Makers of wafer inspection and process machines need a robot that carries silicon wafers, one at a time, between cassettes and stations standing round it. The product is a deck-mounted, single-arm wafer transfer robot that lifts, turns and reaches. It may touch only a wafer's back, must enter cassette slots on a straight line, and must report which slots are filled.

The space above the deck is clean: no cable may run there in the open, and wear dust must go down. Wafers must not collect static charge. If power fails the arm must not sink, and it must find home from wherever it stopped. The controller has its own cabinet; its cables end in three M23 plugs, and vacuum comes by a 6 mm tube, all under the deck at the back.

The maker is a precision machine shop with a sheet-metal bench. It has no moulds or casting patterns, and one fitter builds each robot with hand tools.

| Target | Value |
|---|---|
| Yearly volume | 300 |
| Wafers; slot pitch | 200 and 300 mm; 6.35 and 10 mm |
| Rated load at the wrist axis | 3 kg |
| Robot axis to wafer centre, arm out | at least 630 mm |
| Turning circle with a 300 mm wafer | at most 700 mm |
| Lift; rotation | at least 160 mm; 300° |
| Top speeds: lift, turn, reach | 280 mm/s, 300°/s, 1,000 mm/s |
| Repeatability | 0.1 mm |
| Change of wafer height along the reach | at most 0.5 mm |
| Deck | opening 268 mm, three M8 on 280 mm, two 6 mm dowels on 294 mm |
| Depth below deck surface | at most 350 mm |
| Mass | at most 35 kg |
| Supply | 48 V, 500 W; vacuum 50 to 85 kPa |

# The design

## What the cassette and the deck demand

A 6.35 mm pitch less a wafer of about 0.75 mm leaves 5.6 mm for the blade, its droop and its errors. A 300 mm wafer weighs 0.13 kg, so the 3 kg rating sizes the arm, not the grip.

I estimate the lower link at 1.7 kg, the upper at 1.0 kg and the wrist with its hand at 1.0 kg. With 3 kg at 374 mm, the moment on the column is 9.81 × (3 × 0.374 + 1.7 × 0.094 + 1.0 × 0.28 + 1.0 × 0.374) = 19 N m.

## A straight line from one motor

| Choice | Taken | Rejected |
|---|---|---|
| Reach | Two equal links, belted 2:1 and 1:2 | A slide needs 430 mm of travel on an open rail beside the wafers. A motor at the elbow adds a drive 93 mm tall |
| Link length | 190 mm | 155 mm just reaches 630 mm, but at 79° from folded, where the blade slows to 0.2 m/s |
| Lift screw | Beside the column | On the axis its 180 mm of travel must fit under the turning drive: over 450 mm deep |
| Reducers | Strain wave, 50:1 | A planetary with 3 arcmin of play moves the wafer 0.55 mm at 630 mm |

The wrist lies 380 × sin(shoulder angle) from the axis, and the wafer's centre 326 mm beyond it. At 80° that makes 700 mm. The 630 mm station is reached at 53°, where the blade can still do 0.74 m/s. For turning, the wrist goes 172 mm behind the axis. Wafer and sensor tail then both sweep about 305 mm radius.

## 180 mm of lift in a 312 mm housing

The turning drive sits low in a carriage and the reach drive sits inside the column, which is 100 mm across to hold it. Two size 15 rails on steel uprights guide the carriage, with blocks 62 mm apart. The screw stands 86 mm off the axis. Lifting at 3 m/s², a block carries (19 × 1.31 + 201 × 0.086) / 0.062 / 2 = 340 N, against 5.35 kN.

One upright is fixed by its dowels. The other's dowels lie in slots, so it floats 0.5 mm each way until the carriage has set it.

## Torque and force

| Axis | Needed | Available |
|---|---|---|
| Lift | 15.7 kg × (9.81 + 3) = 201 N | 340 N rated, 1,000 N peak; 320 mm/s at 1,920 rpm |
| Turn | An estimated 0.84 kg m², rotor included, to 300°/s in 0.4 s: 11 N m | 16 N m rated, 34 peak; 340°/s |
| Reach | 5 kg × 3.3 m/s² × 0.38 m = 6.3 N m | 16 N m rated, 34 peak; 185°/s |
| Elbow | half of reach: 3.2 N m | 8 N m by belt |

The lift motor's brake gives 1.3 N m; the hanging 154 N needs 154 × 0.010 / 2π = 0.25 N m. Gravity does not load the other axes, so they have no brake.

Turning at 340°/s with the arm out stores ½ × 0.84 × 5.93² = 15 J. A pin swings a steel dog into a 7.7 cm³ rubber block. That the block takes this isn't shown: its hardness has to be worked out, then tested.

## A thin arm that stays level

The links are 30 and 25 mm high. They are milled from plate and left solid except for belt and line ways, so their stiffness does not depend on the covers. Elbow and wrist each turn on one preloaded crossed roller bearing. At the elbow the load's 8.4 N m and the lower belt's peak pull of 890 N, 17.75 mm below the bearing's middle, make 24.2 N m. With the pull itself that is 890 + 2 × 24,200 / 42.1 = 2,040 N, against 8.36 kN. Belt preload comes on top; if it doubled the pull, the sum would be 3,680 N.

The shoulder pulley has 48 teeth of 5 mm pitch, radius 38.2 mm. At 16 N m the lower belt pulls 419 N, and at 34 N m 890 N, so it is 15 mm wide with carbon cords. An eccentric idler tensions each belt.

The blade is 36 × 3 mm. A wafer bends it 0.34 mm beyond its clamp, and four set screws level that out. At 50 kPa its 125 mm² of suction grooves hold with 6.3 N.

## Lines, air and earth

Every line runs inside. Six 3 mm lines form a flat cable, which rolls at 25 mm radius beside the carriage. The turn and reach motors' cables have a separate loop. Five lines make 3¼ turns in the column to absorb the rotation. Vacuum tube and sensor lead go on through the hollow shoulder, elbow and wrist, with a flat spiral at each of the last two.

A fan in the base draws air down past the column through a 0.15 mm gap in a floating PTFE ring. Whether it also draws down the arm belts' dust has to be tested. Earth leads join both links and the wrist. The blade's coat is static-dissipative; its resistance to earth is still to be measured.

Switches on turn and reach see metal over half the range, so each tells which way home lies. The lift runs down to its home or bottom switch.

## What 300 a year allows

Bar and plate work suits this volume. Shapes therefore keep to round sections, flat faces and pockets with cutter radii.

| Pieces | Material | Process |
|---|---|---|
| Flange, carriage, links, wrist, blade clamp | 6061-T6 | milled |
| Blade, theta stop | 7075-T6 | milled |
| Stop dog | 42CrMo4 | milled |
| Uprights | S235, nickel plated | milled from flat bar |
| Base plate | S235, nickel plated | laser-cut, faced, ground |
| Arm pulleys, toothed hubs, drive housings | 6061-T6 | turned; teeth and holes milled |
| Elbow and wrist posts, rotor hubs, shoulder hub and tube, turning plate | 303 | turned |
| Column | 304 | turned and ground |
| Housing covers, connector panel, lift flag | 304 sheet | laser, brake |
| Line clamps; coil trays | acetal | milled; turned |
| Turn and reach buffers | NBR | cut from sheet |

Motors, reducers, encoders, ball screw, rails, bearings, belts, switches, mapping sensor, valve, fan and connectors are bought.

## Assembly and service

Both rotary drives and both rail sides are built on the bench. The rail sides go onto the base, then the lift drive with the carriage. The turning drive is set into the carriage, followed by the column, the reach drive in its top, flange, links and wrist. The lift drive is screwed fast at the bottom of its stroke, where the nut has centred it. The long cover of each link comes off with the arm in place, so belts can be tensioned there. Plugged holes in the base reach the lift motor's screws. The housing covers come off in two halves.

## Check against the brief

The buyer's answer on mapping holds up release: the model that follows cannot yet map a cassette within 10° of home.

| Target | Verdict |
|---|---|
| 300 a year | Met on process: no moulds or patterns; hours per robot to be worked out |
| Wafers and slots | Met for size and pitch: 3 mm blade and 0.36 mm sag leave 2.2 mm of the 5.6 mm; the clamp ends 11 mm short of a 300 mm wafer, so only the blade touches it, from below. Slot mapping is missed for stations within 10° of home |
| 3 kg at wrist | Met on drive torque; lower belt and the reducers' tilting load to be confirmed |
| 630 mm reach | Met: 700 mm |
| 700 mm circle | Met: about 610 mm |
| Lift, rotation | Met: 180 mm, 340° |
| Speeds | Met by the drives: 320 mm/s, 340°/s, 1,230 mm/s as the wrist crosses the axis; with a wafer and the arm out, the controller must hold turning to 150°/s |
| Repeatability 0.1 mm | To be tested |
| Height change 0.5 mm | To be tested; estimate 0.36 mm with a wafer. With 3 kg it would be up to 0.85 mm, so the controller must correct it with the lift; even half the correction leaves only 0.85 / 2 = 0.43 mm |
| Deck | Met: three 9 mm holes on 280 mm, two 6 mm on 294 mm; but the sockets pass the 268 mm opening with 0.9 mm to spare |
| Depth 350 mm | Met: 312 mm |
| Mass 35 kg | Met: about 30 kg |
| Supply | Met only with a cap: at top speed the axes deliver 340 × 0.32 + 16 × (5.93 + 3.23) = 255 W at rated load, but 1,000 × 0.32 + 34 × (5.93 + 3.23) = 631 W at peak, before losses. So the controller must cap the drives' joint draw at 9 A, which may slow moves of several axes at once. With 22 W for brake, encoders, sensors, valve and fan that makes 48 V × 9 A + 22 W = 454 W; grip at 50 kPa to be tested |

The lift correction, current cap and turning limit asked of the controller aren't in the model yet, and must be written and tested before release. Weak spots, all still open:

- The belt maker must confirm the lower belt at 890 N.
- With 3 kg the arm may sag 0.85 mm, 0.35 mm too much. The controller must raise the lift as the arm goes out, by the sag measured with that load, and so must be told of the load.
- The mapping sensor looks backward, so the arm turns half round to map a cassette. With 170° each way it cannot squarely face one that stands within 10° of home. Can the buyer keep cassettes out of those 20°? That leaves them 340 − 20 = 320°. If not, a turning stop and a coil of lines for 180° each way have to be worked out.
- At 10 mm pitch the 180 mm lift serves 18 slots; a cassette of 25 spans 240 mm. Does the buyer need all 25? With 10 mm to pick up a wafer they take 250 mm, 70 mm more lift. The housing would then be 312 + 70 = 382 mm deep, and the buyer would have to allow more than 350 mm.
- Elbow and wrist have no encoders, so belt stretch goes unseen. If repeatability fails its test, they need them.
- The tube that holds the shoulder pulley twists 16,000 × 108 / (77,000 × 6,160) = 3.6 mrad at 16 N m. The blade lags while accelerating.
- Folded and turning at 340°/s, the wafer feels √((0.154 × 5.93²)² + (0.154 × 13.1)²) = 5.8 m/s² and needs a friction coefficient of 0.10 on a slippery coat. With a wafer and the arm anywhere but folded, the controller must hold turning to 150°/s, reached in 1 s. At 700 mm that makes √((0.7 × 2.62²)² + (0.7 × 2.62)²) = 5.1 m/s².

design.py (build123d, millimetres) builds the pieces and their assembly, and ends with product, the parts list, where each made piece names the folder of its shop programs. Its other words: bodies: what moves as one, the first standing still; joins: how the copies of a body hold; joints: a tree, each at 0 in the pose drawn; stops: copies that meet at the end of a range; couples: gears, screws, belts and cables; cables: drawn only; order: each copy with the way it comes from, and how far; show: about six seconds of the product at work; stands: false if it is held, hung or bolted down; mounted: what a wall, door or bench holds; bends: pressed aside as the other moves; yearly: how many are made in a year; spec: the ratings, loads, sizes and flows of such a product; drives: what moves each axis; tools: tool points with their payload; tolerances: datums, sizes and fits that matter, by piece. Part 1 of 5:

FILE: design.py
"""Single-arm wafer transfer robot: a lifting, turning column and a belted two-link arm that moves a vacuum blade on a straight line."""
import functools
import itertools
import math
from collections import namedtuple

from build123d import *


# ---- Axes
LINK = 190  # between the pivots of each link
STROKE = 180
THETA_RANGE, REACH_RANGE = 170, 80  # each way from home
THETA, REACH = 5, 3

# ---- Standard holes and screw heads, by thread
CLEAR = {3: 3.4, 4: 4.5, 5: 5.5, 8: 9}
SUNK = {3: 6, 4: 8, 5: 10, 8: 14}  # counterbores
CONE = {3: 6.72, 4: 8.96, 5: 11.2, 8: 17.92}  # ISO 10642
CAP_HEAD = {3: (5.5, 2.5), 4: (7, 3), 5: (8.5, 4), 8: (13, 6)}  # ISO 4762: head, key
BUTTON_HEAD = {3: (5.7, 1.65), 4: (7.6, 2.2), 5: (9.5, 2.75), 8: (14, 4.4)}  # ISO 7380: head, height
SMALL_KEY = {3: 2, 4: 2.5, 5: 3, 8: 5}
PITCH = {3: 0.5, 4: 0.7, 5: 0.8, 8: 1.25}
PILOT_PLAY = 0.03  # off each spigot
PIN_FIT = 0.02  # a pin's hole is reamed so much under to grip it, or over to let it slip in
EDGE = 0.5  # lead-in chamfer
CLOCK_PIN, CLOCK_PIN_L, SMALL_PIN, SMALL_PIN_L, SMALL_PIN_IN = 4, 10, 3, 8, 5  # the dowels that clock one piece on another

# ---- Housing
HALF, CORNER = 112, 50  # a square with its corners cut
BASE_T, BASE_CHAMFER = 10, 0.8  # ground on both faces, as the datum of rails and screw; the chamfer is the seam under the covers
FLANGE_D, FLANGE_T, FLANGE_TOP = 320, 8, 320
FLANGE_Z = FLANGE_TOP - FLANGE_T
DECK_PCD, LEVEL_PCD, DECK_AT = 280, 306, 270  # M8 into the deck; the thread beside each only lifts the flange onto its shim, and is slackened before the M8 is tightened
DECK_PIN_PCD, DECK_PIN_AT = 294, 204
CAP_D, CAP_H, CAP_BORE, CAP_SUNK = 18, 5, CAP_HEAD[8][0] - 0.09, 4  # the caps on the flange screws, and how deep the heads lie
RING_D, RING_T, RING_PCD, RING_BORE = 124, 3, 114, 102
SEAL_SEAT, SEAL_DEPTH, SEAL_T = 107, 4, 2.8
COVER_T, COVER_R, COVER_GAP, SEAM = 1.5, 1.5, 1, 0.5
COVER_HOLE, STRAP_HOLE = 5.5, 6  # wide, for the play of the bends
COVER_H = FLANGE_Z - BASE_T - COVER_GAP  # they stand on the base, and press on a foam strip under the flange
FOAM_W, FOAM_H, FOAM_SQUEEZE = 4, 6, 1.2
INSIDE = HALF - COVER_T
DIAGONAL = (2 * HALF - CORNER) / math.sqrt(2) - COVER_T  # inside of the cut corners
STRAP_ZS, STRAP_PITCH, STRAP_W = (125, 273), 30, 11
SEAM_ZS, SEAM_PITCH = (40, 150, 282), 30
WINDOW_W, WINDOW_H, WINDOW_R, WINDOW_Z = 100, 64, 6, 55  # for the connectors
UPRIGHT_T, UPRIGHT_W, UPRIGHT_H, UPRIGHT_BOLTS = 20, 60, FLANGE_Z - BASE_T, 28  # the uprights that carry the rails
UPRIGHT_X = INSIDE - UPRIGHT_T / 2
CHASE_Z, CHASE_W, CHASE_DEPTH = 196, 16, 7  # the lift motor's cables pass behind the upright
POST_T, POST_W, POST_H, POST_BOLTS = 10, 60, UPRIGHT_H - FOAM_H - EDGE, 36  # seam posts
POST_AT = DIAGONAL - POST_T / 2
DOWEL, DOWEL_L, DOWEL_OUT = 6, 14, 4
DOWEL_FLOAT, UPRIGHT_SUNK = 1, (16, 4.6)  # the -x upright's dowels lie in slots: the carriage is run up and down to set it before its screws are tightened

# ---- Lift
RAIL_W, RAIL_H, RAIL_L, RAIL_PITCH, RAIL_SEAT = 15, 12.5, 300, 60, 1  # size 15, low, tapped from below
BLOCK_W, BLOCK_L, BLOCK_H, BLOCK_GAP, BLOCK_BOLTS, BLOCK_ZS = 34, 40, 24, 4.5, 26, (40, 102)
RAIL_SEAT_W = RAIL_W + 0.2
RAIL_X, RAIL_Z = INSIDE - UPRIGHT_T + RAIL_SEAT, (BASE_T + FLANGE_Z) / 2
BUFFER_D, BUFFER_H = 10, 6
CHEEK_T, CHEEK_W, CHEEK_PLAY = 12, 38, 0.25
BLOCK_SHOULDER = 3  # the blocks' reference sides lie against it, which sets the column upright
LEDGE_X, LEDGE_T, LEDGE_BOLT = 41, 15, (48.5, 11)  # the carriage plate lies on a ledge of each cheek
CHEEK_Z, CHEEK_H, CHEEK_X = BASE_T + BUFFER_H, UPRIGHT_H - STROKE - 2 * BUFFER_H, RAIL_X - BLOCK_H - CHEEK_T / 2
CARRIAGE_Z, CARRIAGE_T, CARRIAGE_NOSE, CARRIAGE_SHOULDER = 81, 15, (20, -107), 50
CARRIAGE_TAB, CARRIAGE_NECK = 87, 27  # the tab carries the theta stop; its neck clears the loop bracket
CARRIAGE_HALF = CHEEK_X - CHEEK_T / 2 - CHEEK_PLAY
SCREW_Y, SCREW_D, LEAD, SCREW_L = -86, 16, 10, 252
JOURNAL, JOURNAL_THREAD, SCREW_END, LOCK_NUT = 12, 8, 10, (22, 17, 5.4)  # the nut: outside, face, height
NUT_D, NUT_L, NUT_FLANGE, NUT_FLATS, NUT_T, NUT_PCD = 28, 57, 48, 40, 10, 38  # DIN 69051: six plain holes in the flange
LEG_D, LEG_H, LEG_THREAD, LEGS = 13, 27, 13, [(-28, -72), (-28, -100), (48, -100), (97, -45)]  # the drive plate's feet are faced in one cut
LEG_HOLE, LEG_SUNK = 6.6, (11, 5.5)  # the drive floats on the base, and is screwed fast at the bottom of the stroke, where the nut has centred it
LIFT_PLATE = [(-35, -107), (63, -107), (105, -65), (105, -34), (84, -34), (72, -22), (60, -22), (18, -64), (-35, -64)]
LIFT_PLATE_Z, LIFT_PLATE_T, SLOT_TRAVEL = BASE_T + LEG_H, 8, 1.5
SCREW_BEARING, SCREW_BEARING_SUNK, SCREW_BEARING_LIP = (12, 28, 8), 2, 24  # 7001 pair
SCREW_BEARING_Z = LIFT_PLATE_Z + LIFT_PLATE_T - SCREW_BEARING_SUNK
BEARING_BLOCK, BEARING_BLOCK_H, BEARING_BLOCK_BOLTS, BEARING_NIP = 42, 18, 30, 0.2  # it stands clear of the plate, and so clamps the outer rings
MOTOR_W, MOTOR_L, MOTOR_PILOT, MOTOR_PCD, MOTOR_SHAFT, MOTOR_SHAFT_L = 60, 120, 50, 70, 14, 30  # 60 mm servo frame
LIFT_TEETH, LIFT_CENTRES, LIFT_BELT_TEETH, LIFT_PULLEY_Z, LIFT_PULLEY_L, LIFT_PULLEY_HUB = 36, 67.5, 81, 15, 20, 7.5  # the belt comes out under the pulleys
MOTOR_X = (math.sqrt(2 * LIFT_CENTRES ** 2 - SCREW_Y ** 2) - SCREW_Y) / 2  # on the housing's diagonal
MOTOR_PLUG_AT, MOTOR_PLUG_D, MOTOR_PLUG_H = (-6, 10), 12, 10  # power and encoder, along the diagonal
LIFT_BELT_ANGLE = math.degrees(math.atan2(-MOTOR_X - SCREW_Y, MOTOR_X))
SWITCH_L, SWITCH_W, SWITCH_H, SWITCH_BOLTS, SWITCH_ZS = 22, 12, 4.5, 15, (57, 88, 257)  # bottom, home, top
SWITCH_PLUG, SWITCH_PLUG_X = (3.2, 5.5, 5), -9
FLAG_Z, FLAG_H, FLAG_T, FLAG_REACH, FLAG_OUT, FLAG_BOLTS = 67, 26, 1.5, 24.5, 21, 10
FAN_W, FAN_H, FAN_BOLTS, FAN_AT, VENT_D = 50, 15, 40, 94, 7.5

# ---- Rotary drive, used for theta and for reach; heights from the reducer's seat
REDUCER_FLANGE, REDUCER_T, REDUCER_PCD, REDUCER_BODY, REDUCER_DEPTH, REDUCER_TOP = 84, 7, 74, 64, 28.5, 17
OUTPUT_D, OUTPUT_Z, OUTPUT_PCD, OUTPUT_PILOT, RATIO = 54, 20, 40, 2, 50
INPUT_D, INPUT_Z, INPUT_PCD, HOLLOW_D, HOLLOW_BORE = 32, -35.5, 25.5, 24, 19
STATOR_D, STATOR_BORE, STACK, WINDING, STATOR_Z, AIR_GAP, ROTOR_BORE = 60, 43, 10, 4.5, -49, 0.6, 33
ENCODER_D, ENCODER_T, ENCODER_Z, READER_R, READER_H, READER_BOLTS = 44, 2, -56.5, 22, 6, 17
HOUSING_D, HOUSING_L, HOUSING_FLANGE, HOUSING_SPIGOT = 76, 65, 6, 4
END_T, END_SPIGOT, END_PCD, LEAD_R, LEAD_HOLE = 8, 2, 68, 26, 6.5
ENCODER_COLLAR = (36, 2)  # across and high: it centres the ring on the rotor hub
DRIVE_PLUG_W, DRIVE_PLUG_L, DRIVE_PLUG_EAR, DRIVE_PLUG_EAR_T = 9, 12, 7.5, 2
WINDING_PLUG, ENCODER_PLUG = (8, -1), (6, 1)  # height, and the way along x that the cable leaves
END_Z = -HOUSING_L - END_T
TUBE_D, TUBE_BORE, LINER_BORE, LINER_COLLAR, LINER_L = 17, 12, 14, 18.4, 106
TUBE_FLATS, TUBE_FLATS_L = 15, 17  # across, long
TUBE_CLAMP_X, TUBE_CLAMP_W, TUBE_CLAMP_H, TUBE_CLAMP_BOLT, PINCH_X, PINCH_Z, SLIT = (-29, 22), 30, 16, (-22, 9), 14.5, 5.5, 3

# ---- Column
COLUMN_D, COLUMN_PILOT, COLUMN_PCD = 100, 86, 92
COLUMN_BORE = 85  # as the hollow bar comes
COLUMN_TOP, CAP_SINK = 324, 3.5
THETA_Z = CARRIAGE_Z + CARRIAGE_T + HOUSING_FLANGE
TURNING_Z, TURNING_T = THETA_Z + OUTPUT_Z - OUTPUT_PILOT, 15
COLUMN_Z, REACH_Z = TURNING_Z + TURNING_T, 302
COLUMN_L = REACH_Z - HOUSING_FLANGE - COLUMN_Z
TURNING_RECESS, TURNING_SUNK = 70, 9
COIL_R, COIL_QUARTERS, COIL_PILLAR = 30, 13, (7, 15, 6, 8)  # theta's coil of lines, clipped to a tray at its foot and to a pillar at its top: flats, height, stud, thread
FLOOR_D, FLOOR_T, FLOOR_WEB, FLOOR_HUB, FLOOR_SEAT, FLOOR_TOP = 83, 2, (68, 8.5), (24, 16), 10, 141  # that tray; web and hub: across, and down from its top
CLIP_D, CLIP_W, CLIP_T, CLIP_FOOT, CLIP_BOLT, CLIP_END, CLIP_X = 10, 10, 1.2, 2.4, 13, 18, 6.5  # nylon P-clip 10

# ---- End stops. Theta's pin swings a dog into one of two rubber blocks, reach's pin meets a rubber block at each end of a groove.
STOP_PIN, THETA_PIN_R, THETA_PIN_L, THETA_PIN_IN, REACH_PIN_R, REACH_PIN_L, REACH_PIN_IN = 8, 44, 20, 13, 25, 26, 6
STOP_HALF, STOP_Y, STOP_WALL, STOP_FLOOR, STOP_WELL, STOP_STEP, STOP_BOSS = 35, (51, 90), 10, 8, 4, 13.5, 15  # the well's flanks are the solid stops behind the rubber
STOP_BOLT_YS, STOP_THREAD, STOP_R = (61, 81), 12, 5.2
DOG_Y, DOG_T, DOG_EYE, DOG_W, DOG_PADDLE, DOG_NOSE, DOG_L, DOG_SWING, DOG_PLAY = 82, 9.8, 16, 12, (11.5, 30), 6, 41.5, 20, 0.5
DOG_PIVOT, DOG_PIVOT_L, DOG_PIVOT_THREAD, DOG_PIVOT_HEAD = 10, 10, 13, (16, 7)  # shoulder screw ISO 7379, M8
THETA_BUFFER_W, THETA_BUFFER_T, RUBBER_NIP = 20, 20, 0.3
STOP_H, REACH_BUFFER_T = STOP_FLOOR + THETA_BUFFER_T, 10  # a reach block takes 4 J at 30 % squeeze
REACH_BUFFER_W, REACH_BUFFER_ARC, REACH_OVERRUN, STOP_GROOVE_W, STOP_GROOVE_DEPTH = 10, 48, 1, 10.4, 12.5

# ---- Homing. Each switch sees metal over one half of its axis's range and none over the other, so it tells which way home lies; home is the edge.
THETA_SWITCH_R, THETA_SWITCH_AT, SWITCH_PILLAR, SWITCH_WAY = 54, 140, (5.5, 25, 6, 8), 7  # it hangs plug down over a hole in the carriage; the pillars: flats, height, stud, thread
THETA_FLAG_R, THETA_FLAG_H = 42, 6  # half of the turning plate's rim is cut back
REACH_SWITCH_R, REACH_SWITCH_AT, SKIRT_D, SKIRT_BORE, SKIRT_H, SKIRT_GAP = 43, -6, 79, 62, 3.3, 96  # the shoulder pulley's skirt is cut away over so many degrees

# ---- Arm
LOWER_Z, LOWER_H, SHOULDER_R, END_R = 330, 30, 43, 38
UPPER_Z, UPPER_H, ELBOW_BOSS = 367, 25, 6
LID_T, SHOULDER_FLOOR, POST_FLOOR, CUTTER_R = 2, 4, 3, 5.5
BELT_WAY, BELT_PLAY, WAY_R, FIN_R, ELBOW_ROOM = 6.8, 0.8, 3.2, 1.5, 68  # the links are solid but for the ways of belts and lines, and so are stiff in torsion without their covers
LID_INSET, LID_BOSS, LOWER_LID_XS, UPPER_LID_XS, LID_CHAMFER, LINK_CHAMFER = 5, 3.5, (76, 150), (58, 106, 156), 0.8, 1  # the covers' flush screws
LOWER_SEAM, UPPER_SEAM, LID_GAP = LINK - 8, 70, 0.2  # both long covers come off with the arm in place
SHOULDER_HUB_D, SHOULDER_SPIGOT, SHOULDER_SPIGOT_H, TUBE_BEARING = 64, 32, 6, (17, 26, 5)  # 6803
TUBE_FLANGE, TUBE_FLANGE_T, TUBE_PCD = 31, 5, 24
TUBE_TOP = LOWER_Z + SHOULDER_SPIGOT_H + 1 + TUBE_FLANGE_T
LOWER_TEETH, LOWER_BELT_TEETH, LOWER_BELT_W, LOWER_BELT_Z, LOWER_FACE = (48, 24), 114, 15, 338, 15.5  # shoulder pulley and elbow hub
UPPER_TEETH, UPPER_BELT_TEETH, UPPER_BELT_W, UPPER_BELT_Z, UPPER_FACE = (40, 20), 108, 9, 373, 9.5  # wrist hub and elbow pulley
TIP_R, TOOTH_LEAD_IN, GROOVE_RUN_OUT, RIM_T, WRIST_RIM = 0.7, 0.8, (3, 0.6), 1.5, 66
ELBOW_RING, WRIST_RING, BELT_RING_T, BELT_RING_SEAT = (24.5, 28, 41, 0.05), (43, 48, WRIST_RIM, 0.08), 1, 3  # the hubs' lower flanges, pressed in: bore, seat, rim, interference
ELBOW_BEARING, WRIST_BEARING = (30, 55, 10, 42.1, 3.8), (20, 36, 8, 27.7, 3)  # crossed rollers: bore, outside, width, rollers' circle, roller
ELBOW_LIPS, WRIST_LIP, BUSH_FLANGE_T = (36.5, 47), 32, 2  # where the rings are clamped
PIVOT_NIP, HUB_NIP = 0.3, 0.2  # a cap stands clear of its post and a link of its hub, so that they clamp the rings
ELBOW_TOP, WRIST_TOP = 368.5, 395  # of the bearings
ELBOW_HUB_D, ELBOW_HUB_PCD, ELBOW_HUB_WEB, WRIST_HUB_D, WRIST_HUB_PCD = 67, 61, 2.5, 50, 43
PIVOT_D, PIVOT_SEAT, PIVOT_BORE, PIVOT_NOSE, PIVOT_TOP_PCD = 23.5, 20, 9, 3, 14.5
PIVOT_FLANGE, PIVOT_FLANGE_T, PIVOT_PCD, PIVOT_SPIGOT, PIVOT_SEAT_DEPTH = 41, 3.5, 34, 1.5, 1.7
TUNNEL_W, TUNNEL_H, ELBOW_TRENCH, WRIST_TRENCH = 8, 2.4, (195, 43), (-11, 66)  # the lines run down a trench and under the flange into each post: its angle and length
IDLER_AT, IDLER_THROW, IDLER_BEARING = [(112, 17.4), (82, 14.4)], 3, (17, 26, 5)  # 6803 pairs; the throw lengthens or shortens each belt's path by 1.8
IDLER_D, IDLER_RIM, IDLER_RIM_T, IDLER_LIP = 32, 34, 1, 23
IDLER_ROOM = IDLER_RIM + 2 * IDLER_THROW + 0.6
STUD_COLLAR, STUD_H, STUD_SLOT, STUD_SLOT_X = (19.5, 1.5), 16, (3, 2.5), -2.5
SADDLE_AT, SADDLE_L, SADDLE_W, SADDLE_T, SADDLE_ARCH = 40, 8, 18, 1, (8, 1.4)  # it keeps the lines in their trench under the wrist hub
LINE_D, LINES_AT = 3, -9.5  # the lines leave the shoulder tube at this angle
GUARD_T, GUARD_Z, GUARD_X, GUARD_NOSE, GUARD_BOLT, GUARD_EAR = 0.8, 24.1, (12, 42), 10, (47, 17), 4  # a plate over the shoulder pulley carries them across its teeth
LOWER_GROOVE, LOWER_GROOVE_Y, LOWER_GROOVE_DEPTH, GRIP_LAND = 8, -15, 3.2, (56, 64, 2.8)  # then they lie in the link's core, where the cover grips them on a land: from, to, depth
ARM_PLUG, ARM_PLUG_AT, COUPLER, COUPLER_Y, BAY = (13, 8, 4), (81, -11.5), (4, 3), -18.5, (64, 98, -21.5, -6, 4.5)  # the arm's lines part in a bay: x and y from and to, depth
UPPER_GROOVE, UPPER_GROOVE_DEPTH, UPPER_GROOVE_END, UPPER_GROOVE_MOUTH = 4.4, 6.2, [(146, -10), (168, -23)], (162, -14)  # one line lies on the other, above the belt
TRAY_D, TRAY_T, TRAY_SPIGOT, TRAY_SLOT = 66, 1.2, (22.5, 1.8), (-1.5, 4)  # the elbow's coil of lines lies on it

# ---- Wrist and blade; y points along the blade
WRIST_Z, WRIST_H, WRIST_FLOOR, WRIST_WALL, WRIST_CHAMFER, WRIST_LID_T = 393, 34, 5.5, 3.5, 2.5, 3
TAIL_W, TAIL_L, WING_W, WING_BACK, WING_FRONT, FRONT_W, FRONT = 52, 132, 120, -20, 38, 60, 75
WING_R, FRONT_R, WING_BOLT, TAIL_BOLT_Y = 8, 25, (48, 22), -60
TONGUE_W, TONGUE_END = 84, 125
SENSOR_W, SENSOR_L, SENSOR_H, SENSOR_STUD, SENSOR_BOLT = 44.5, 50, 25, 9, 40  # stud and screw from its face
SENSOR_STUD_D, FITTING_HOLE, PORT_THREAD, PORT_L = 5, 7, 5, 17
SENSOR_PLUG, SENSOR_PLUG_Z = (6.8, 4, 3.2), 18  # it passes the posts' bores
BLADE_W, BLADE_ROOT, BLADE_TIP, BLADE_TIP_R = 36, 80, 344, 14
BLADE_T, PORT_D, PORT_Y, SUCTION_Y, BLADE_BOLTS = 3, 2, 90, 326, (11.5, (87, 157))
STRIP_W, STRIP_T, CHANNEL_W, CHANNEL_DEPTH = 10, 0.5, 4, 1.5
CLAMP_FLOAT, SEAT_PLAY, CLAMP_JACKS = 0.7, 0.5, (27, (81, 118))  # clamp and blade stand on four set screws, which level them in pitch and roll
SUCTION_W, SUCTION_DEPTH, SUCTION_L, SUCTION_PITCH = 2, 0.5, 18, 7
CLAMP_W, CLAMP_END, CLAMP_NOSE, CLAMP_T, CLAMP_BOSS, CLAMP_BOLTS = 66, 122, 165, 5, (16, 24, 8.5), (27, (88, 111))
PORT_Z, O_RING, O_RING_SEAT = 4.5, (4, 1.5), (7.2, 1.2)  # the port above the clamp's underside, and its seal

# ---- Electrics
PANEL_W, PANEL_H, PANEL_T, PANEL_FOOT, PANEL_BOLTS, PANEL_TOP_Z = 106, 210, 2, 20, 32, 210
SOCKET_XS, SOCKET_Z, SOCKET_THREAD, SOCKET_FLAT, SOCKET_IN = (-6, 24, -36), 40, 20, 9, 12  # M23 sockets on M20 x 1.5: motors, encoders, I/O
CLINCH_HOLE = 5.4  # self-clinching nut M4
VALVE_X, VALVE_Z, VALVE_L, VALVE_W, VALVE_H, VALVE_BOLTS = -25, 76, 46, 16, 18, [(-19, -4.5), (19, 4.5)]
VACUUM_SWITCH_X, VACUUM_SWITCH_L, VACUUM_SWITCH_BOLTS = 32, 24, [(-7, -4.5), (7, 4.5)]
ORIFICE = 0.8  # in the inlet: an empty blade then reads -15 to -20 kPa at any supply, and the switch is set to -35
BOARD_W, BOARD_H, BOARD_R, BOARD_T, BOARD_Z, STANDOFF, STANDOFF_HOLE = 96, 76, 2, 1.6, 163, 8, 4.2
BOARD_HOLES = [(-43, -23), (43, -15), (43, 33), (-43, 33)]  # it fits one way only
PLUG_SET_IN, PLUG_L, PLUG_H, PLUG_PITCH = 6.5, 8.2, 4.8, 2  # JST PH, side entry
PLUGS = {  # ways, place of the row of pins, turn
    "io": (12, (-29, PLUG_SET_IN - BOARD_H / 2), 0), "valve": (2, (-9, PLUG_SET_IN - BOARD_H / 2), 0), "vacuum": (3, (3, PLUG_SET_IN - BOARD_H / 2), 0),
    "mapping": (4, (16, PLUG_SET_IN - BOARD_H / 2), 0), "reach": (3, (29, PLUG_SET_IN - BOARD_H / 2), 0), "theta": (3, (41, PLUG_SET_IN - BOARD_H / 2), 0),
    "fan": (2, (PLUG_SET_IN - BOARD_W / 2, -12), -90), "bottom": (3, (PLUG_SET_IN - BOARD_W / 2, -2), -90), "home": (3, (PLUG_SET_IN - BOARD_W / 2, 9), -90),
    "top": (3, (PLUG_SET_IN - BOARD_W / 2, 20), -90)}
RIBBON = ["reach encoder", "reach", "mapping", "vacuum", "theta encoder", "theta"]  # the lines of the flat cable, side by side
RIBBON_AT = {name: (k - (len(RIBBON) - 1) / 2) * LINE_D for k, name in enumerate(RIBBON)}
RIBBON_W = len(RIBBON) * LINE_D
GRIP_L, GRIP_T, GRIP_H, GRIP_BOLTS, GRIP_ZS, GRIP_NIP = 34, 9, 10, 26, (175, 53), 0.3  # on the seam post and on the carriage; the groove is so much shallower than the cable
BRACKET_T, BRACKET_Z, BRACKET_TONGUE, BRACKET_BOLTS, BRACKET_WINDOW = 3, 40, 22, 12, (58, 72)  # it hangs from the carriage, and the loop rolls off its foot
MOTOR_CABLE, TWIN_W, TWIN_T, TWIN_PITCH, TWIN_BOLTS, TWIN_NIP = 5, 20, 5, 11, 10, 0.2  # theta's and reach's screened motor cables have a loop of their own, in twin clamps of two like halves
TWIN_FLOOR, TWIN_POST, TWIN_CHEEK = (-42, 5), (24, 135), (1, 55)  # on the base; across and up the second seam post and the -x cheek
EARTH_D, LUG_RING, LUG_T, LUG_BARREL, LUG_L = 1, 7, 0.5, (2.4, 5), 11  # the arm's earth lead of 0.14 mm2, and the toothed ring lugs
BASE_LUG, END_LUG, UPPER_LUG, WRIST_LUG = (-22, 84), (11, -20), (140, -2.5), (14, -50)

UP = (Align.CENTER, Align.CENTER, Align.MIN)
DOWN = (Align.CENTER, Align.CENTER, Align.MAX)


# ---- Patterns. A hole's place has +z out of the metal, so its screw stands at the same place.
def polar(radius, angle):
    return radius * math.cos(math.radians(angle)), radius * math.sin(math.radians(angle))


def circle_of(diameter, count, start=0):
    return [polar(diameter / 2, start + k * 360 / count) for k in range(count)]


def square_of(side):
    return circle_of(side * math.sqrt(2), 4, 45)


def above(points, z):
    return [Pos(x, y, z) for x, y in points]


def below(points, z):
    return [Pos(x, y, z) * Rot(180, 0, 0) for x, y in points]


def facing(point, angle):
    """On an upright face that looks toward the angle."""
    return Pos(*point) * Rot(0, 0, angle) * Rot(0, 90, 0)


def turn(angle):
    return Rot(0, 0, angle)


def lift(z):
    return Pos(0, 0, z)


def broken(section):
    """Radius and height of each corner of a turned section, given as (diameter, height) or (diameter, height, chamfer)."""
    points = [Vector(p[0] / 2, p[1]) for p in section]
    corners = []
    for k, (point, given) in enumerate(zip(points, section)):
        beside = (points[k - 1], points[(k + 1) % len(points)])
        corners += [point + (other - point).normalized() * given[2] for other in beside] if len(given) > 2 else [point]
    return [(p.X, p.Y) for p in corners]


def half_section(section):
    return Face(Wire.make_polygon([(r, 0, z) for r, z in broken(section)]))


def drill(places, d, depth, bore=None, cone=0, tip=0):
    """Holes, plain or with a counterbore (diameter, depth) or a 90 degree countersink."""
    mouth = [(bore[0], 0), (bore[0], -bore[1]), (d, -bore[1])] if bore else [(cone, 0), (d, (d - cone) / 2)] if cone else [(d, 0)]
    with Locations(*places):
        add(Solid.revolve(half_section([(0, 0), *mouth, (d, -depth), (0, -depth - tip)]), 360, Axis.Z), mode=Mode.SUBTRACT)


def countersink(places, thread, depth):
    drill(places, CLEAR[thread], depth, cone=CONE[thread])


def counterbore(places, thread, depth, sunk):
    drill(places, CLEAR[thread], depth, bore=(SUNK[thread], sunk))


def rounded(points, radii):
    """A polygon with a radius at each corner; 0 leaves it sharp."""
    radii = radii if isinstance(radii, list) else [radii] * len(points)
    with BuildSketch() as plan:
        Polygon(*points, align=None)
        for point, radius in zip(points, radii):
            if radius:
                fillet(plan.vertices().sort_by_distance((*point, 0))[0], radius)
    return plan.sketch


def mirrored(points):
    """The whole outline from its right half, listed from back to front."""
    return points + [(-x, y) for x, y in reversed(points)]


def octagon(inset=0):
    half, flat = HALF - inset, HALF - CORNER - inset * math.tan(math.radians(22.5))
    return rounded(mirrored([(flat, -half), (half, -flat), (half, flat), (flat, half)]), max(COVER_R + COVER_T - inset, 0))


# ---- Belts and their wheels. Land and back are measured from the pitch line; tooth and groove are (width, depth).
Profile = namedtuple("Profile", "pitch land back tooth groove")
HTD_3M = Profile(3, 0.38, 0.8, (1.78, 1.15), (2.1, 1.2))
GT_5M = Profile(5, 0.57, 1.31, (3.02, 1.93), (3.175, 2))  # a reamed groove with a flared mouth: the tooth rolls in 0.07 clear
GT_FLANK_R, GT_CREST_R = 2.54, 1.37  # of the belt's tooth
LIFT_BELT_W, LIFT_FACE = 9, 10


def pitch_radius(profile, teeth):
    return teeth * profile.pitch / (2 * math.pi)


def tip_diameter(profile, teeth):
    return round(2 * (pitch_radius(profile, teeth) - profile.land), 2)


def groove_circle(profile, teeth):
    d, depth = profile.groove
    return tip_diameter(profile, teeth) - 2 * depth + d


def arm_wheels(k, idler, swing=0):
    """Of the lower (0) or upper (1) belt; swing widens the idler by its throw, or narrows it."""
    big, small = (LOWER_TEETH, UPPER_TEETH)[k]
    return [((0, 0), pitch_radius(GT_5M, big)), ((LINK, 0), pitch_radius(GT_5M, small)), (idler, -IDLER_D / 2 - GT_5M.back - swing * IDLER_THROW)]


LOWER_WHEELS, UPPER_WHEELS = (arm_wheels(k, idler) for k, idler in enumerate(IDLER_AT))
LIFT_WHEELS = [((0, 0), pitch_radius(HTD_3M, LIFT_TEETH)), ((LIFT_CENTRES, 0), pitch_radius(HTD_3M, LIFT_TEETH))]


def belt_path(wheels):
    """For each wheel, anticlockwise: centre, radius (negative on the belt's back), the belt's outward angle as it arrives, its wrap, and the run to the next."""
    leaves, runs = [], []
    for (a, ra), (b, rb) in zip(wheels, wheels[1:] + wheels[:1]):
        apart = math.dist(a, b)
        leaves.append(math.atan2(b[1] - a[1], b[0] - a[0]) - math.acos((ra - rb) / apart))
        runs.append(math.sqrt(apart ** 2 - (ra - rb) ** 2))
    return [(centre, r, leaves[k - 1], math.copysign(math.copysign(1, r) * (leaves[k] - leaves[k - 1]) % math.tau, r), runs[k]) for k, (centre, r) in enumerate(wheels)]


def belt_length(path):
    return sum(r * wrap + run for _, r, _, wrap, run in path)


def on_belt(path, along, out):
    """The point that lies so far along the pitch line, and so far outside it."""
    along %= belt_length(path)
    for (x, y), r, start, wrap, run in path:
        if along <= r * wrap + run + 1e-9:
            angle, straight = start + min(along, r * wrap) / r, max(along - r * wrap, 0)
            return x + (r + out) * math.cos(angle) - straight * math.sin(angle), y + (r + out) * math.sin(angle) + straight * math.cos(angle)
        along -= r * wrap + run


def beside_belt(path, out):
    """All within the line that runs so far outside the pitch line."""
    with BuildSketch() as plan:
        with BuildLine():
            for k, (_, r, _, wrap, run) in enumerate(path):
                start, arc = belt_length(path[:k]), r * wrap
                ThreePointArc(*(on_belt(path, start + arc * f, out) for f in (0, 0.5, 1)))
                Line(on_belt(path, start + arc, out), on_belt(path, start + arc + run, out))
        make_face()
    return plan.sketch


def groove_angle(wheels, teeth, k):
    """Where a tooth of the belt lies on wheel k."""
    path = belt_path(wheels)
    step = belt_length(path) / teeth
    middle = belt_length(path[:k]) + path[k][1] * path[k][3] / 2
    x, y = on_belt(path, round(middle / step) * step, 0)
    return math.degrees(math.atan2(y - wheels[k][0][1], x - wheels[k][0][0]))


def toothed_outline(teeth, start):
    """An arm pulley's round grooves and rounded tips."""
    with BuildSketch() as plan:
        with Locations(turn(start)):
            Circle(tip_diameter(GT_5M, teeth) / 2)
        with PolarLocations(groove_circle(GT_5M, teeth) / 2, teeth, start):
            Circle(GT_5M.groove[0] / 2, mode=Mode.SUBTRACT)
        fillet(plan.vertices(), TIP_R)
    return plan.sketch


def cut_teeth(teeth, start, free_end, width):
    """From the face's free end down to its flange, into which the grooves run out a little."""
    waste = Face(Wire.make_circle(tip_diameter(GT_5M, teeth) / 2 + 1)) - toothed_outline(teeth, start)
    extrude(free_end * waste, width, dir=-Plane(free_end).z_dir, mode=Mode.SUBTRACT)
    drill([free_end * place for place in above(circle_of(groove_circle(GT_5M, teeth), teeth, start), 0)], GROOVE_RUN_OUT[0], width + GROOVE_RUN_OUT[1])


SHOULDER_GROOVE, ELBOW_HUB_GROOVE = groove_angle(LOWER_WHEELS, LOWER_BELT_TEETH, 0) + REACH, groove_angle(LOWER_WHEELS, LOWER_BELT_TEETH, 1) + 2 * REACH
WRIST_GROOVE, ELBOW_PULLEY_GROOVE = groove_angle(UPPER_WHEELS, UPPER_BELT_TEETH, 0) - REACH, groove_angle(UPPER_WHEELS, UPPER_BELT_TEETH, 1) - 2 * REACH - ELBOW_TRENCH[0]

# ---- Hole patterns that two pieces share
SIDES = [turn(0), turn(180)]
SEAMS = [turn(45), turn(225)]
UPRIGHT_HOLES = [(x, y) for x in (UPRIGHT_X, -UPRIGHT_X) for y in (-UPRIGHT_BOLTS / 2, UPRIGHT_BOLTS / 2)]
UPRIGHT_DOWELS = [(UPRIGHT_X, 0), (-UPRIGHT_X, 0)]
POST_HOLES = [seam * place for seam in SEAMS for place in below([(POST_AT, -POST_BOLTS / 2), (POST_AT, POST_BOLTS / 2)], 0)]
STRAP_HOLES = [facing((HALF, y, z), 0) for z in STRAP_ZS for y in (-STRAP_PITCH / 2, STRAP_PITCH / 2)]
SEAM_HOLES = [turn(angle) * facing((DIAGONAL + COVER_T, t, z), 0) for angle, t in ((45, -SEAM_PITCH / 2), (225, SEAM_PITCH / 2)) for z in SEAM_ZS]
PANEL_COVER_HOLES = [facing((x, -HALF, PANEL_TOP_Z), 270) for x in (-PANEL_BOLTS, PANEL_BOLTS)]
PANEL_FOOT_HOLES = [((a + b) / 2, INSIDE - PANEL_FOOT + 6) for a, b in itertools.pairwise(sorted(SOCKET_XS))]  # between the sockets
FAN = turn(135) * Pos(FAN_AT, 0, BASE_T)
RAIL_HOLES = [k * RAIL_PITCH for k in range(-2, 3)]
BLOCK_HOLES = [(y, z) for z in BLOCK_ZS for y in (-BLOCK_BOLTS / 2, BLOCK_BOLTS / 2)]
LEDGE_HOLES, LEDGE_PIN = [(LEDGE_BOLT[0], side * LEDGE_BOLT[1]) for side in (-1, 1)], (LEDGE_BOLT[0], 0)
NUT_HOLES = [(x, y + SCREW_Y) for x, y in circle_of(NUT_PCD, 4, 45)]
BEARING_BLOCK_HOLES = [(x, y + SCREW_Y) for x, y in square_of(BEARING_BLOCK_BOLTS)]
MOTOR_HOLES = [(x + MOTOR_X, y - MOTOR_X) for x, y in circle_of(MOTOR_PCD, 4)]
SWITCH_HOLES = [(-SWITCH_W / 2, y) for y in (-SWITCH_BOLTS / 2, SWITCH_BOLTS / 2)]  # its lens is at the origin and looks along +x
LIFT_SWITCHES = [Location(Plane((-UPRIGHT_T / 2, -UPRIGHT_W / 2, z - BASE_T), (-1, 0, 0), (0, -1, 0))) for z in SWITCH_ZS]  # on an upright
THETA_SWITCH = turn(THETA_SWITCH_AT) * Pos(THETA_SWITCH_R, 0, CARRIAGE_T) * turn(180)  # on the carriage plate, under its pillars
STOP_HOLES, STOP_PINS = ([(side * (STOP_HALF - STOP_WALL / 2), y) for side in (-1, 1) for y in ys] for ys in (STOP_BOLT_YS, [sum(STOP_BOLT_YS) / 2]))
REACH_SWITCH = turn(REACH_SWITCH_AT) * Pos(REACH_SWITCH_R, 0, SHOULDER_FLOOR) * turn(180)  # in the lower link
GUARD, GUARD_HOLES = turn(REACH_SWITCH_AT) * lift(GUARD_Z), [(GUARD_BOLT[0], side * GUARD_BOLT[1]) for side in (-1, 1)]
GRIP_HOLES, BRACKET_HOLES = (-GRIP_BOLTS / 2, GRIP_BOLTS / 2), (-BRACKET_BOLTS / 2, BRACKET_BOLTS / 2)
TWIN_HOLES = [(0, -TWIN_BOLTS / 2), (0, TWIN_BOLTS / 2)]  # a twin clamp lies on z = 0, and its cables run along y
FLOOR_TWIN = Pos(*TWIN_FLOOR, BASE_T)
POST_TWIN = Location(Plane((-POST_T / 2, TWIN_POST[0], TWIN_POST[1] - BASE_T), (0, 1, 0), (-1, 0, 0)))
CHEEK_TWIN = Location(Plane((TWIN_CHEEK[0], CHEEK_W / 2, TWIN_CHEEK[1] - CHEEK_Z), (-1, 0, 0), (0, 1, 0)))
FOOT_CLIP_BOLT, TOP_CLIP_BOLT = (CLIP_X, COIL_R - CLIP_BOLT), (CLIP_BOLT - COIL_R, 0)
COLUMN_HOLES = circle_of(COLUMN_PCD, 8, 22.5)
REDUCER_HOLES, OUTPUT_HOLES, INPUT_HOLES = circle_of(REDUCER_PCD, 12), circle_of(OUTPUT_PCD, 12, 15), circle_of(INPUT_PCD, 6)
END_HOLES, END_PIN = circle_of(END_PCD, 4, 45), polar(END_PCD / 2, 180)
READER_HOLES = [(x, READER_R) for x in (-READER_BOLTS / 2, READER_BOLTS / 2)]
LEAD_HOLES = [(0, READER_R), (0, -LEAD_R)]  # for the encoder's and the motor's socket
DRIVE_PLUG_HOLES = [(x, y + DRIVE_PLUG_EAR) for x, y in LEAD_HOLES]
THETA_PIN, REACH_PIN = polar(THETA_PIN_R, 270), polar(REACH_PIN_R, 180)
TUBE_CLAMP_HOLES, TUBE_CLAMP_PIN = [(TUBE_CLAMP_BOLT[0], side * TUBE_CLAMP_BOLT[1]) for side in (-1, 1)], (TUBE_CLAMP_BOLT[0], 0)
PINCH = facing((PINCH_X, -TUBE_CLAMP_W / 2, PINCH_Z), 270)  # the screw across the clamp's slit
TUBE_HOLES, TUBE_PINS = [polar(TUBE_PCD / 2, side * angle) for side in (-1, 1) for angle in (45, 90, 135)], circle_of(TUBE_PCD, 2)  # the tube fits either way round
ELBOW_HUB_HOLES, WRIST_HUB_HOLES, PIVOT_TOP_HOLES = circle_of(ELBOW_HUB_PCD, 6), circle_of(WRIST_HUB_PCD, 6), circle_of(PIVOT_TOP_PCD, 4, 45)
ELBOW_HUB_PIN, WRIST_HUB_PIN, PIVOT_TOP_PIN = polar(ELBOW_HUB_PCD / 2, 90), polar(WRIST_HUB_PCD / 2, 90), polar(PIVOT_TOP_PCD / 2, 90)
IDLER_BOLTS = [(x + IDLER_THROW, y) for x, y in IDLER_AT]
PIVOT_HOLES = circle_of(PIVOT_PCD, 6)[1:]  # the tunnel takes the sixth place
ELBOW_POST, WRIST_POST = Pos(LINK, 0, POST_FLOOR) * turn(ELBOW_TRENCH[0]), lift(POST_FLOOR) * turn(WRIST_TRENCH[0])
LOWER_LID_HOLES = [(x, side * (SHOULDER_R + (END_R - SHOULDER_R) * x / LINK - LID_INSET)) for x in LOWER_LID_XS for side in (-1, 1)]
UPPER_LID_HOLES = [(x, side * (END_R - LID_INSET)) for x in UPPER_LID_XS for side in (-1, 1)]
WING_HOLES = mirrored([WING_BOLT])
TAIL_HOLES = mirrored([(TAIL_W / 2 - LID_INSET, TAIL_BOLT_Y)])
CLAMP_HOLES, JACK_HOLES, BLADE_HOLES = (mirrored([(x, y) for y in ys]) for x, ys in (CLAMP_BOLTS, CLAMP_JACKS, BLADE_BOLTS))
PANEL = Location(Plane((0, INSIDE - PANEL_T, 0), (1, 0, 0), (0, -1, 0)))  # its inner face: x across, y up
VALVE_HOLES = [(VALVE_X + x, VALVE_Z + y) for x, y in VALVE_BOLTS] + [(VACUUM_SWITCH_X + x, VALVE_Z + y) for x, y in VACUUM_SWITCH_BOLTS]
STANDOFFS = [(x, y + BOARD_Z) for x, y in BOARD_HOLES]
CLINCH_NUTS = [(x, PANEL_TOP_Z) for x in (-PANEL_BOLTS, PANEL_BOLTS)]

# ---- Turned sections: (diameter, height, chamfer)
CAP_SECTION = [(0, CAP_SUNK), (CAP_BORE, CAP_SUNK), (CAP_BORE, 0, EDGE), (CAP_D, 0), (CAP_D, CAP_H, 0.8), (0, CAP_H)]
RING_SECTION = [(RING_BORE, -1), (SEAL_SEAT - PILOT_PLAY, -1, 0.3), (SEAL_SEAT - PILOT_PLAY, 0), (RING_D, 0), (RING_D, RING_T, EDGE), (RING_BORE, RING_T, EDGE)]
SEAL_SECTION = [(COLUMN_D + 0.3, 0, 0.4), (SEAL_SEAT - 1, 0), (SEAL_SEAT - 1, SEAL_T), (COLUMN_D + 0.3, SEAL_T, 0.4)]
HOUSING_SECTION = [
    (STATOR_D + 0.05, -HOUSING_L, EDGE), (HOUSING_D, -HOUSING_L, EDGE), (HOUSING_D, -HOUSING_FLANGE - HOUSING_SPIGOT), (COLUMN_PILOT - PILOT_PLAY, -HOUSING_FLANGE - HOUSING_SPIGOT, EDGE),
    (COLUMN_PILOT - PILOT_PLAY, -HOUSING_FLANGE), (COLUMN_D, -HOUSING_FLANGE, 0.3), (COLUMN_D, 0, 0.3), (REDUCER_BODY, 0, EDGE), (REDUCER_BODY, -REDUCER_DEPTH - 1.5),
    (STATOR_D - 2.6, -REDUCER_DEPTH - 1.5), (STATOR_D - 2.6, STATOR_Z + STACK), (STATOR_D + 0.05, STATOR_Z + STACK)]
ROTOR_HUB_SECTION = [
    (HOLLOW_BORE, ENCODER_Z + ENCODER_T, 0.3), (ROTOR_BORE - PILOT_PLAY, ENCODER_Z + ENCODER_T, EDGE), (ROTOR_BORE - PILOT_PLAY, STATOR_Z + STACK + 2), (ROTOR_BORE + 4, STATOR_Z + STACK + 2),
    (ROTOR_BORE + 4, INPUT_Z + 3, 0.3), (INPUT_D, INPUT_Z + 3, EDGE), (INPUT_D, INPUT_Z), (HOLLOW_BORE, INPUT_Z)]
END_SECTION = [(TUBE_D, 0, EDGE), (HOUSING_D, 0, EDGE), (HOUSING_D, END_T), (STATOR_D + 0.02, END_T), (STATOR_D + 0.02, END_T + END_SPIGOT, EDGE), (TUBE_D, END_T + END_SPIGOT, EDGE)]
LINER_D, LINER_FOOT = TUBE_D - 0.1, END_T + END_SPIGOT
LINER_SECTION = [
    (LINER_BORE, 0, 0.6), (LINER_D, 0, 0.3), (LINER_D, LINER_FOOT), (LINER_COLLAR, LINER_FOOT), (LINER_COLLAR, LINER_FOOT + 2), (LINER_D, LINER_FOOT + 2), (LINER_D, LINER_L, 0.3), (LINER_BORE, LINER_L, 0.6)]
FLOOR_SECTION = [
    (LINER_D - 0.08, -FLOOR_HUB[1], EDGE), (FLOOR_HUB[0], -FLOOR_HUB[1], EDGE), (FLOOR_HUB[0], -FLOOR_WEB[1]), (FLOOR_WEB[0], -FLOOR_WEB[1], EDGE), (FLOOR_WEB[0], -FLOOR_T), (FLOOR_D, -FLOOR_T), (FLOOR_D, 0, EDGE),
    (LINER_BORE, 0, 2), (LINER_BORE, FLOOR_SEAT - FLOOR_HUB[1]), (LINER_D - 0.08, FLOOR_SEAT - FLOOR_HUB[1])]
TUBE_Z = END_Z - TUBE_CLAMP_H
TUBE_L = TUBE_TOP - REACH_Z - TUBE_Z
TUBE_SECTION = [
    (TUBE_BORE, 0, 0.8), (TUBE_D - 0.02, 0, EDGE), (TUBE_D - 0.02, TUBE_L - TUBE_FLANGE_T - 1), (TUBE_D + 2.5, TUBE_L - TUBE_FLANGE_T - 1), (TUBE_D + 2.5, TUBE_L - TUBE_FLANGE_T),
    (TUBE_FLANGE - PILOT_PLAY, TUBE_L - TUBE_FLANGE_T, 0.3), (TUBE_FLANGE - PILOT_PLAY, TUBE_L, EDGE), (TUBE_BORE, TUBE_L, 0.8)]
TURNING_WEB = OUTPUT_PILOT + 6
TURNING_SECTION = [
    (HOLLOW_D + 2, OUTPUT_PILOT), (OUTPUT_D, OUTPUT_PILOT), (OUTPUT_D, 0, EDGE), (COLUMN_D, 0, EDGE), (COLUMN_D, TURNING_T, 0.3), (COLUMN_PILOT - PILOT_PLAY, TURNING_T),
    (COLUMN_PILOT - PILOT_PLAY, TURNING_T + 3, EDGE), (TURNING_RECESS, TURNING_T + 3, EDGE), (TURNING_RECESS, TURNING_WEB), (HOLLOW_D + 2, TURNING_WEB, EDGE)]
COLUMN_SECTION = [
    (COLUMN_PILOT, 0, EDGE), (COLUMN_D, 0, 0.3), (COLUMN_D, COLUMN_L, 0.3), (COLUMN_PILOT, COLUMN_L, EDGE), (COLUMN_PILOT, COLUMN_L - 6), (COLUMN_BORE, COLUMN_L - 7), (COLUMN_BORE, 7), (COLUMN_PILOT, 6)]
COLUMN_CAP_H = COLUMN_TOP - REACH_Z
COLUMN_CAP_SECTION = [
    (REDUCER_FLANGE + 0.1, 0, EDGE), (COLUMN_D, 0, 0.3), (COLUMN_D, COLUMN_CAP_H, 0.3), (SHOULDER_HUB_D + 1, COLUMN_CAP_H, EDGE), (SHOULDER_HUB_D + 1, REDUCER_TOP + 1), (REDUCER_FLANGE + 0.1, REDUCER_TOP + 1)]
SHOULDER_HUB_H = LOWER_Z - REACH_Z - OUTPUT_Z  # between the reducer and the link
SHOULDER_HUB_SECTION = [
    (HOLLOW_D + 2, 0), (OUTPUT_D, 0), (OUTPUT_D, -OUTPUT_PILOT, EDGE), (SHOULDER_HUB_D, -OUTPUT_PILOT, EDGE), (SHOULDER_HUB_D, SHOULDER_HUB_H, 0.3), (SHOULDER_SPIGOT - PILOT_PLAY, SHOULDER_HUB_H),
    (SHOULDER_SPIGOT - PILOT_PLAY, SHOULDER_HUB_H + SHOULDER_SPIGOT_H, EDGE), (TUBE_BEARING[1] - 0.01, SHOULDER_HUB_H + SHOULDER_SPIGOT_H, EDGE), (TUBE_BEARING[1] - 0.01, SHOULDER_HUB_H + SHOULDER_SPIGOT_H - TUBE_BEARING[2]),
    (TUBE_BEARING[1] - 3, SHOULDER_HUB_H + SHOULDER_SPIGOT_H - TUBE_BEARING[2]), (TUBE_BEARING[1] - 3, 2), (HOLLOW_D + 2, 2)]
SHOULDER_TIP, ELBOW_HUB_TIP, WRIST_TIP, ELBOW_PULLEY_TIP = (tip_diameter(GT_5M, teeth) for teeth in LOWER_TEETH + UPPER_TEETH)
SHOULDER_SEAT = TUBE_TOP - LOWER_BELT_Z
SHOULDER_WEB = SHOULDER_SEAT + 4.5
SHOULDER_PULLEY_SECTION = [
    (TUBE_FLANGE, 0, EDGE), (SKIRT_BORE, 0), (SKIRT_BORE, -SKIRT_H, 0.3), (SKIRT_D, -SKIRT_H, 0.3), (SKIRT_D, 0), (SHOULDER_TIP, 0), (SHOULDER_TIP, LOWER_FACE, TOOTH_LEAD_IN),
    (TUBE_FLANGE, LOWER_FACE, 1), (TUBE_FLANGE, SHOULDER_WEB), (TUBE_BORE + 2, SHOULDER_WEB, 1), (TUBE_BORE + 2, SHOULDER_SEAT), (TUBE_FLANGE, SHOULDER_SEAT)]
ELBOW_HUB_H, WRIST_HUB_H = ELBOW_TOP - HUB_NIP - LOWER_BELT_Z, WRIST_TOP - HUB_NIP - UPPER_BELT_Z

ELBOW_SEAT, WRIST_SEAT = ELBOW_TOP - ELBOW_BEARING[2] - LOWER_BELT_Z, WRIST_TOP - WRIST_BEARING[2] - UPPER_BELT_Z
ELBOW_HUB_SECTION = [
    (ELBOW_RING[1], 0, 0.3), (ELBOW_HUB_TIP, 0, TOOTH_LEAD_IN), (ELBOW_HUB_TIP, LOWER_FACE), (ELBOW_HUB_D - PILOT_PLAY, LOWER_FACE, EDGE), (ELBOW_HUB_D - PILOT_PLAY, ELBOW_HUB_H, EDGE),
    (ELBOW_BEARING[1], ELBOW_HUB_H, EDGE), (ELBOW_BEARING[1], ELBOW_SEAT), (ELBOW_LIPS[1], ELBOW_SEAT), (ELBOW_LIPS[1], LOWER_FACE + ELBOW_HUB_WEB), (ELBOW_RING[0], LOWER_FACE + ELBOW_HUB_WEB),
    (ELBOW_RING[0], BELT_RING_SEAT), (ELBOW_RING[1], BELT_RING_SEAT)]
WRIST_HUB_SECTION = [
    (WRIST_RING[1], 0, 0.3), (WRIST_TIP, 0, TOOTH_LEAD_IN), (WRIST_TIP, UPPER_FACE), (WRIST_RIM, UPPER_FACE), (WRIST_RIM, UPPER_FACE + RIM_T, 0.3), (WRIST_HUB_D - PILOT_PLAY, UPPER_FACE + RIM_T),
    (WRIST_HUB_D - PILOT_PLAY, WRIST_HUB_H, EDGE), (WRIST_BEARING[1], WRIST_HUB_H, EDGE), (WRIST_BEARING[1], WRIST_SEAT), (WRIST_LIP, WRIST_SEAT), (WRIST_LIP, BELT_RING_SEAT), (WRIST_RING[1], BELT_RING_SEAT)]
ELBOW_RING_SECTION, WRIST_RING_SECTION = (
    [(bore, -BELT_RING_T), (rim, -BELT_RING_T), (rim, 0, 0.3), (seat + tight, 0), (seat + tight, BELT_RING_SEAT - 0.2, 0.3), (bore, BELT_RING_SEAT - 0.2)] for bore, seat, rim, tight in (ELBOW_RING, WRIST_RING))
ELBOW_FACE, ELBOW_WEB = UPPER_BELT_Z - ELBOW_TOP, PIVOT_NOSE + 5
ON_THE_POST = [(PIVOT_BORE, PIVOT_NOSE + PIVOT_NIP), (PIVOT_SEAT, PIVOT_NOSE + PIVOT_NIP)]
ELBOW_PULLEY_SECTION = [
    (PIVOT_SEAT, 0, 0.3), (ELBOW_LIPS[0], 0, 0.3), (ELBOW_LIPS[0], ELBOW_FACE), (ELBOW_PULLEY_TIP, ELBOW_FACE), (ELBOW_PULLEY_TIP, ELBOW_FACE + UPPER_FACE, TOOTH_LEAD_IN),
    (TRAY_SPIGOT[0], ELBOW_FACE + UPPER_FACE, 0.3), (TRAY_SPIGOT[0], ELBOW_WEB), (PIVOT_BORE, ELBOW_WEB), *ON_THE_POST]
WRIST_CAP_SECTION = [(PIVOT_SEAT, 0, 0.3), (PIVOT_D, 0), (PIVOT_D, ELBOW_WEB, EDGE), (PIVOT_BORE, ELBOW_WEB), *ON_THE_POST]
BUSH_TOP = ELBOW_BEARING[2] - PIVOT_NIP
BUSH_SECTION = [
    (PIVOT_SEAT, -BUSH_FLANGE_T, 0.3), (ELBOW_LIPS[0], -BUSH_FLANGE_T, 0.3), (ELBOW_LIPS[0], 0), (ELBOW_BEARING[0] - 0.01, 0), (ELBOW_BEARING[0] - 0.01, BUSH_TOP, EDGE), (PIVOT_SEAT, BUSH_TOP, 0.3)]
TRAY_SECTION = [(0, -TRAY_SPIGOT[1]), (TRAY_SPIGOT[0] + 0.08, -TRAY_SPIGOT[1], 0.3), (TRAY_SPIGOT[0] + 0.08, 0), (TRAY_D, 0), (TRAY_D, TRAY_T, EDGE), (0, TRAY_T)]
IDLER_BORE = IDLER_BEARING[1] - 0.01
IDLER_SECTION = [
    (IDLER_BORE, -IDLER_RIM_T, EDGE), (IDLER_RIM, -IDLER_RIM_T), (IDLER_RIM, 0), (IDLER_D, 0), (IDLER_D, LOWER_FACE, TOOTH_LEAD_IN), (IDLER_LIP, LOWER_FACE, EDGE),
    (IDLER_LIP, 2 * IDLER_BEARING[2]), (IDLER_BORE, 2 * IDLER_BEARING[2])]
STUD_SECTION = [(0, 0), (STUD_COLLAR[0], 0), STUD_COLLAR, (IDLER_BEARING[0] - PILOT_PLAY, STUD_COLLAR[1]), (IDLER_BEARING[0] - PILOT_PLAY, STUD_H, EDGE), (0, STUD_H)]
ELBOW_POST_H, WRIST_POST_H = ELBOW_TOP - LOWER_Z - POST_FLOOR, WRIST_TOP - UPPER_Z - POST_FLOOR  # to the top of the bearings
ELBOW_POST_SEAT, WRIST_POST_SEAT = ELBOW_BEARING[2] + BUSH_FLANGE_T, WRIST_BEARING[2]


def post_section(height, seat_l):
    seat = PIVOT_SEAT - 0.01
    return [(PIVOT_BORE, -PIVOT_SPIGOT), (PIVOT_SEAT - PILOT_PLAY, -PIVOT_SPIGOT, 0.3), (PIVOT_SEAT - PILOT_PLAY, 0), (PIVOT_FLANGE, 0, 0.3), (PIVOT_FLANGE, PIVOT_FLANGE_T, 0.3),
            (PIVOT_D, PIVOT_FLANGE_T), (PIVOT_D, height - seat_l), (seat, height - seat_l), (seat, height + PIVOT_NOSE, 0.3), (PIVOT_BORE, height + PIVOT_NOSE, 0.3)]


# ---- Housing
def dowel_slot(place=UPRIGHT_DOWELS[1], d=DOWEL):
    """It holds its dowel across, and lets it float along x."""
    with BuildSketch() as plan:
        with Locations(place):
            SlotCenterToCenter(DOWEL_FLOAT, d + PIN_FIT)
    return plan.sketch


def make_base_plate():
    with BuildPart() as plate:
        extrude(octagon(), BASE_T)
        chamfer(plate.faces().sort_by(Axis.Z)[0].edges(), EDGE)
        chamfer(plate.faces().sort_by(Axis.Z)[-1].edges(), BASE_CHAMFER)
        drill(below(UPRIGHT_HOLES, 0), CLEAR[8], BASE_T, bore=UPRIGHT_SUNK)
        drill(below(UPRIGHT_DOWELS[:1], 0), DOWEL + PIN_FIT, BASE_T)
        extrude(dowel_slot(), BASE_T, mode=Mode.SUBTRACT)
        countersink(POST_HOLES, 4, BASE_T)
        drill(below(LEGS, 0), LEG_HOLE, BASE_T, bore=LEG_SUNK)
        drill([Pos(*BASE_LUG, BASE_T)] + [FLOOR_TWIN * place for place in above(TWIN_HOLES, 0)], 3, BASE_T)
        drill(above(PANEL_FOOT_HOLES, BASE_T) + [FAN * place for place in above(square_of(FAN_BOLTS), 0)], 4, BASE_T)
        drill([FAN * place for place in above(circle_of(39, 12) + circle_of(20, 6), 0)], VENT_D, BASE_T)  # too small for a finger
        drill(below(MOTOR_HOLES, 0), 8, BASE_T)  # plugged; a key reaches the lift motor's screws through them, to tension the belt
    return plate.part


def make_flange():
    with BuildPart() as flange:
        Cylinder(FLANGE_D / 2, FLANGE_T, align=UP)
        chamfer(flange.edges().filter_by(GeomType.CIRCLE), EDGE)
        drill([lift(FLANGE_T)], RING_BORE, FLANGE_T, bore=(SEAL_SEAT, SEAL_DEPTH))
        drill(above(circle_of(RING_PCD, 4, 45), FLANGE_T), 3, FLANGE_T)
        counterbore(above(UPRIGHT_HOLES, FLANGE_T), 8, FLANGE_T, CAP_SUNK)
        drill(below(UPRIGHT_DOWELS[:1], 0), DOWEL + PIN_FIT, DOWEL_OUT + 1)
        extrude(dowel_slot(), DOWEL_OUT + 1, mode=Mode.SUBTRACT)
        drill(above(circle_of(DECK_PCD, 3, DECK_AT), FLANGE_T), CLEAR[8], FLANGE_T)
        drill(above(circle_of(LEVEL_PCD, 3, DECK_AT), FLANGE_T), 8, FLANGE_T)
        drill(above(circle_of(DECK_PIN_PCD, 2, DECK_PIN_AT), FLANGE_T), DOWEL, FLANGE_T)
    return flange.part


def make_screw_cap():
    with BuildPart() as cap:
        revolve(half_section(CAP_SECTION), Axis.Z)
    return cap.part


def make_column_ring():
    with BuildPart() as ring:
        revolve(half_section(RING_SECTION), Axis.Z)
        countersink(above(circle_of(RING_PCD, 4, 45), RING_T), 3, RING_T)
    return ring.part


def make_column_seal():
    """A gap seal: it floats in its seat, the column centres it without being gripped, and the fan draws air in through the gap."""
    with BuildPart() as seal:
        revolve(half_section(SEAL_SECTION), Axis.Z)
    return seal.part
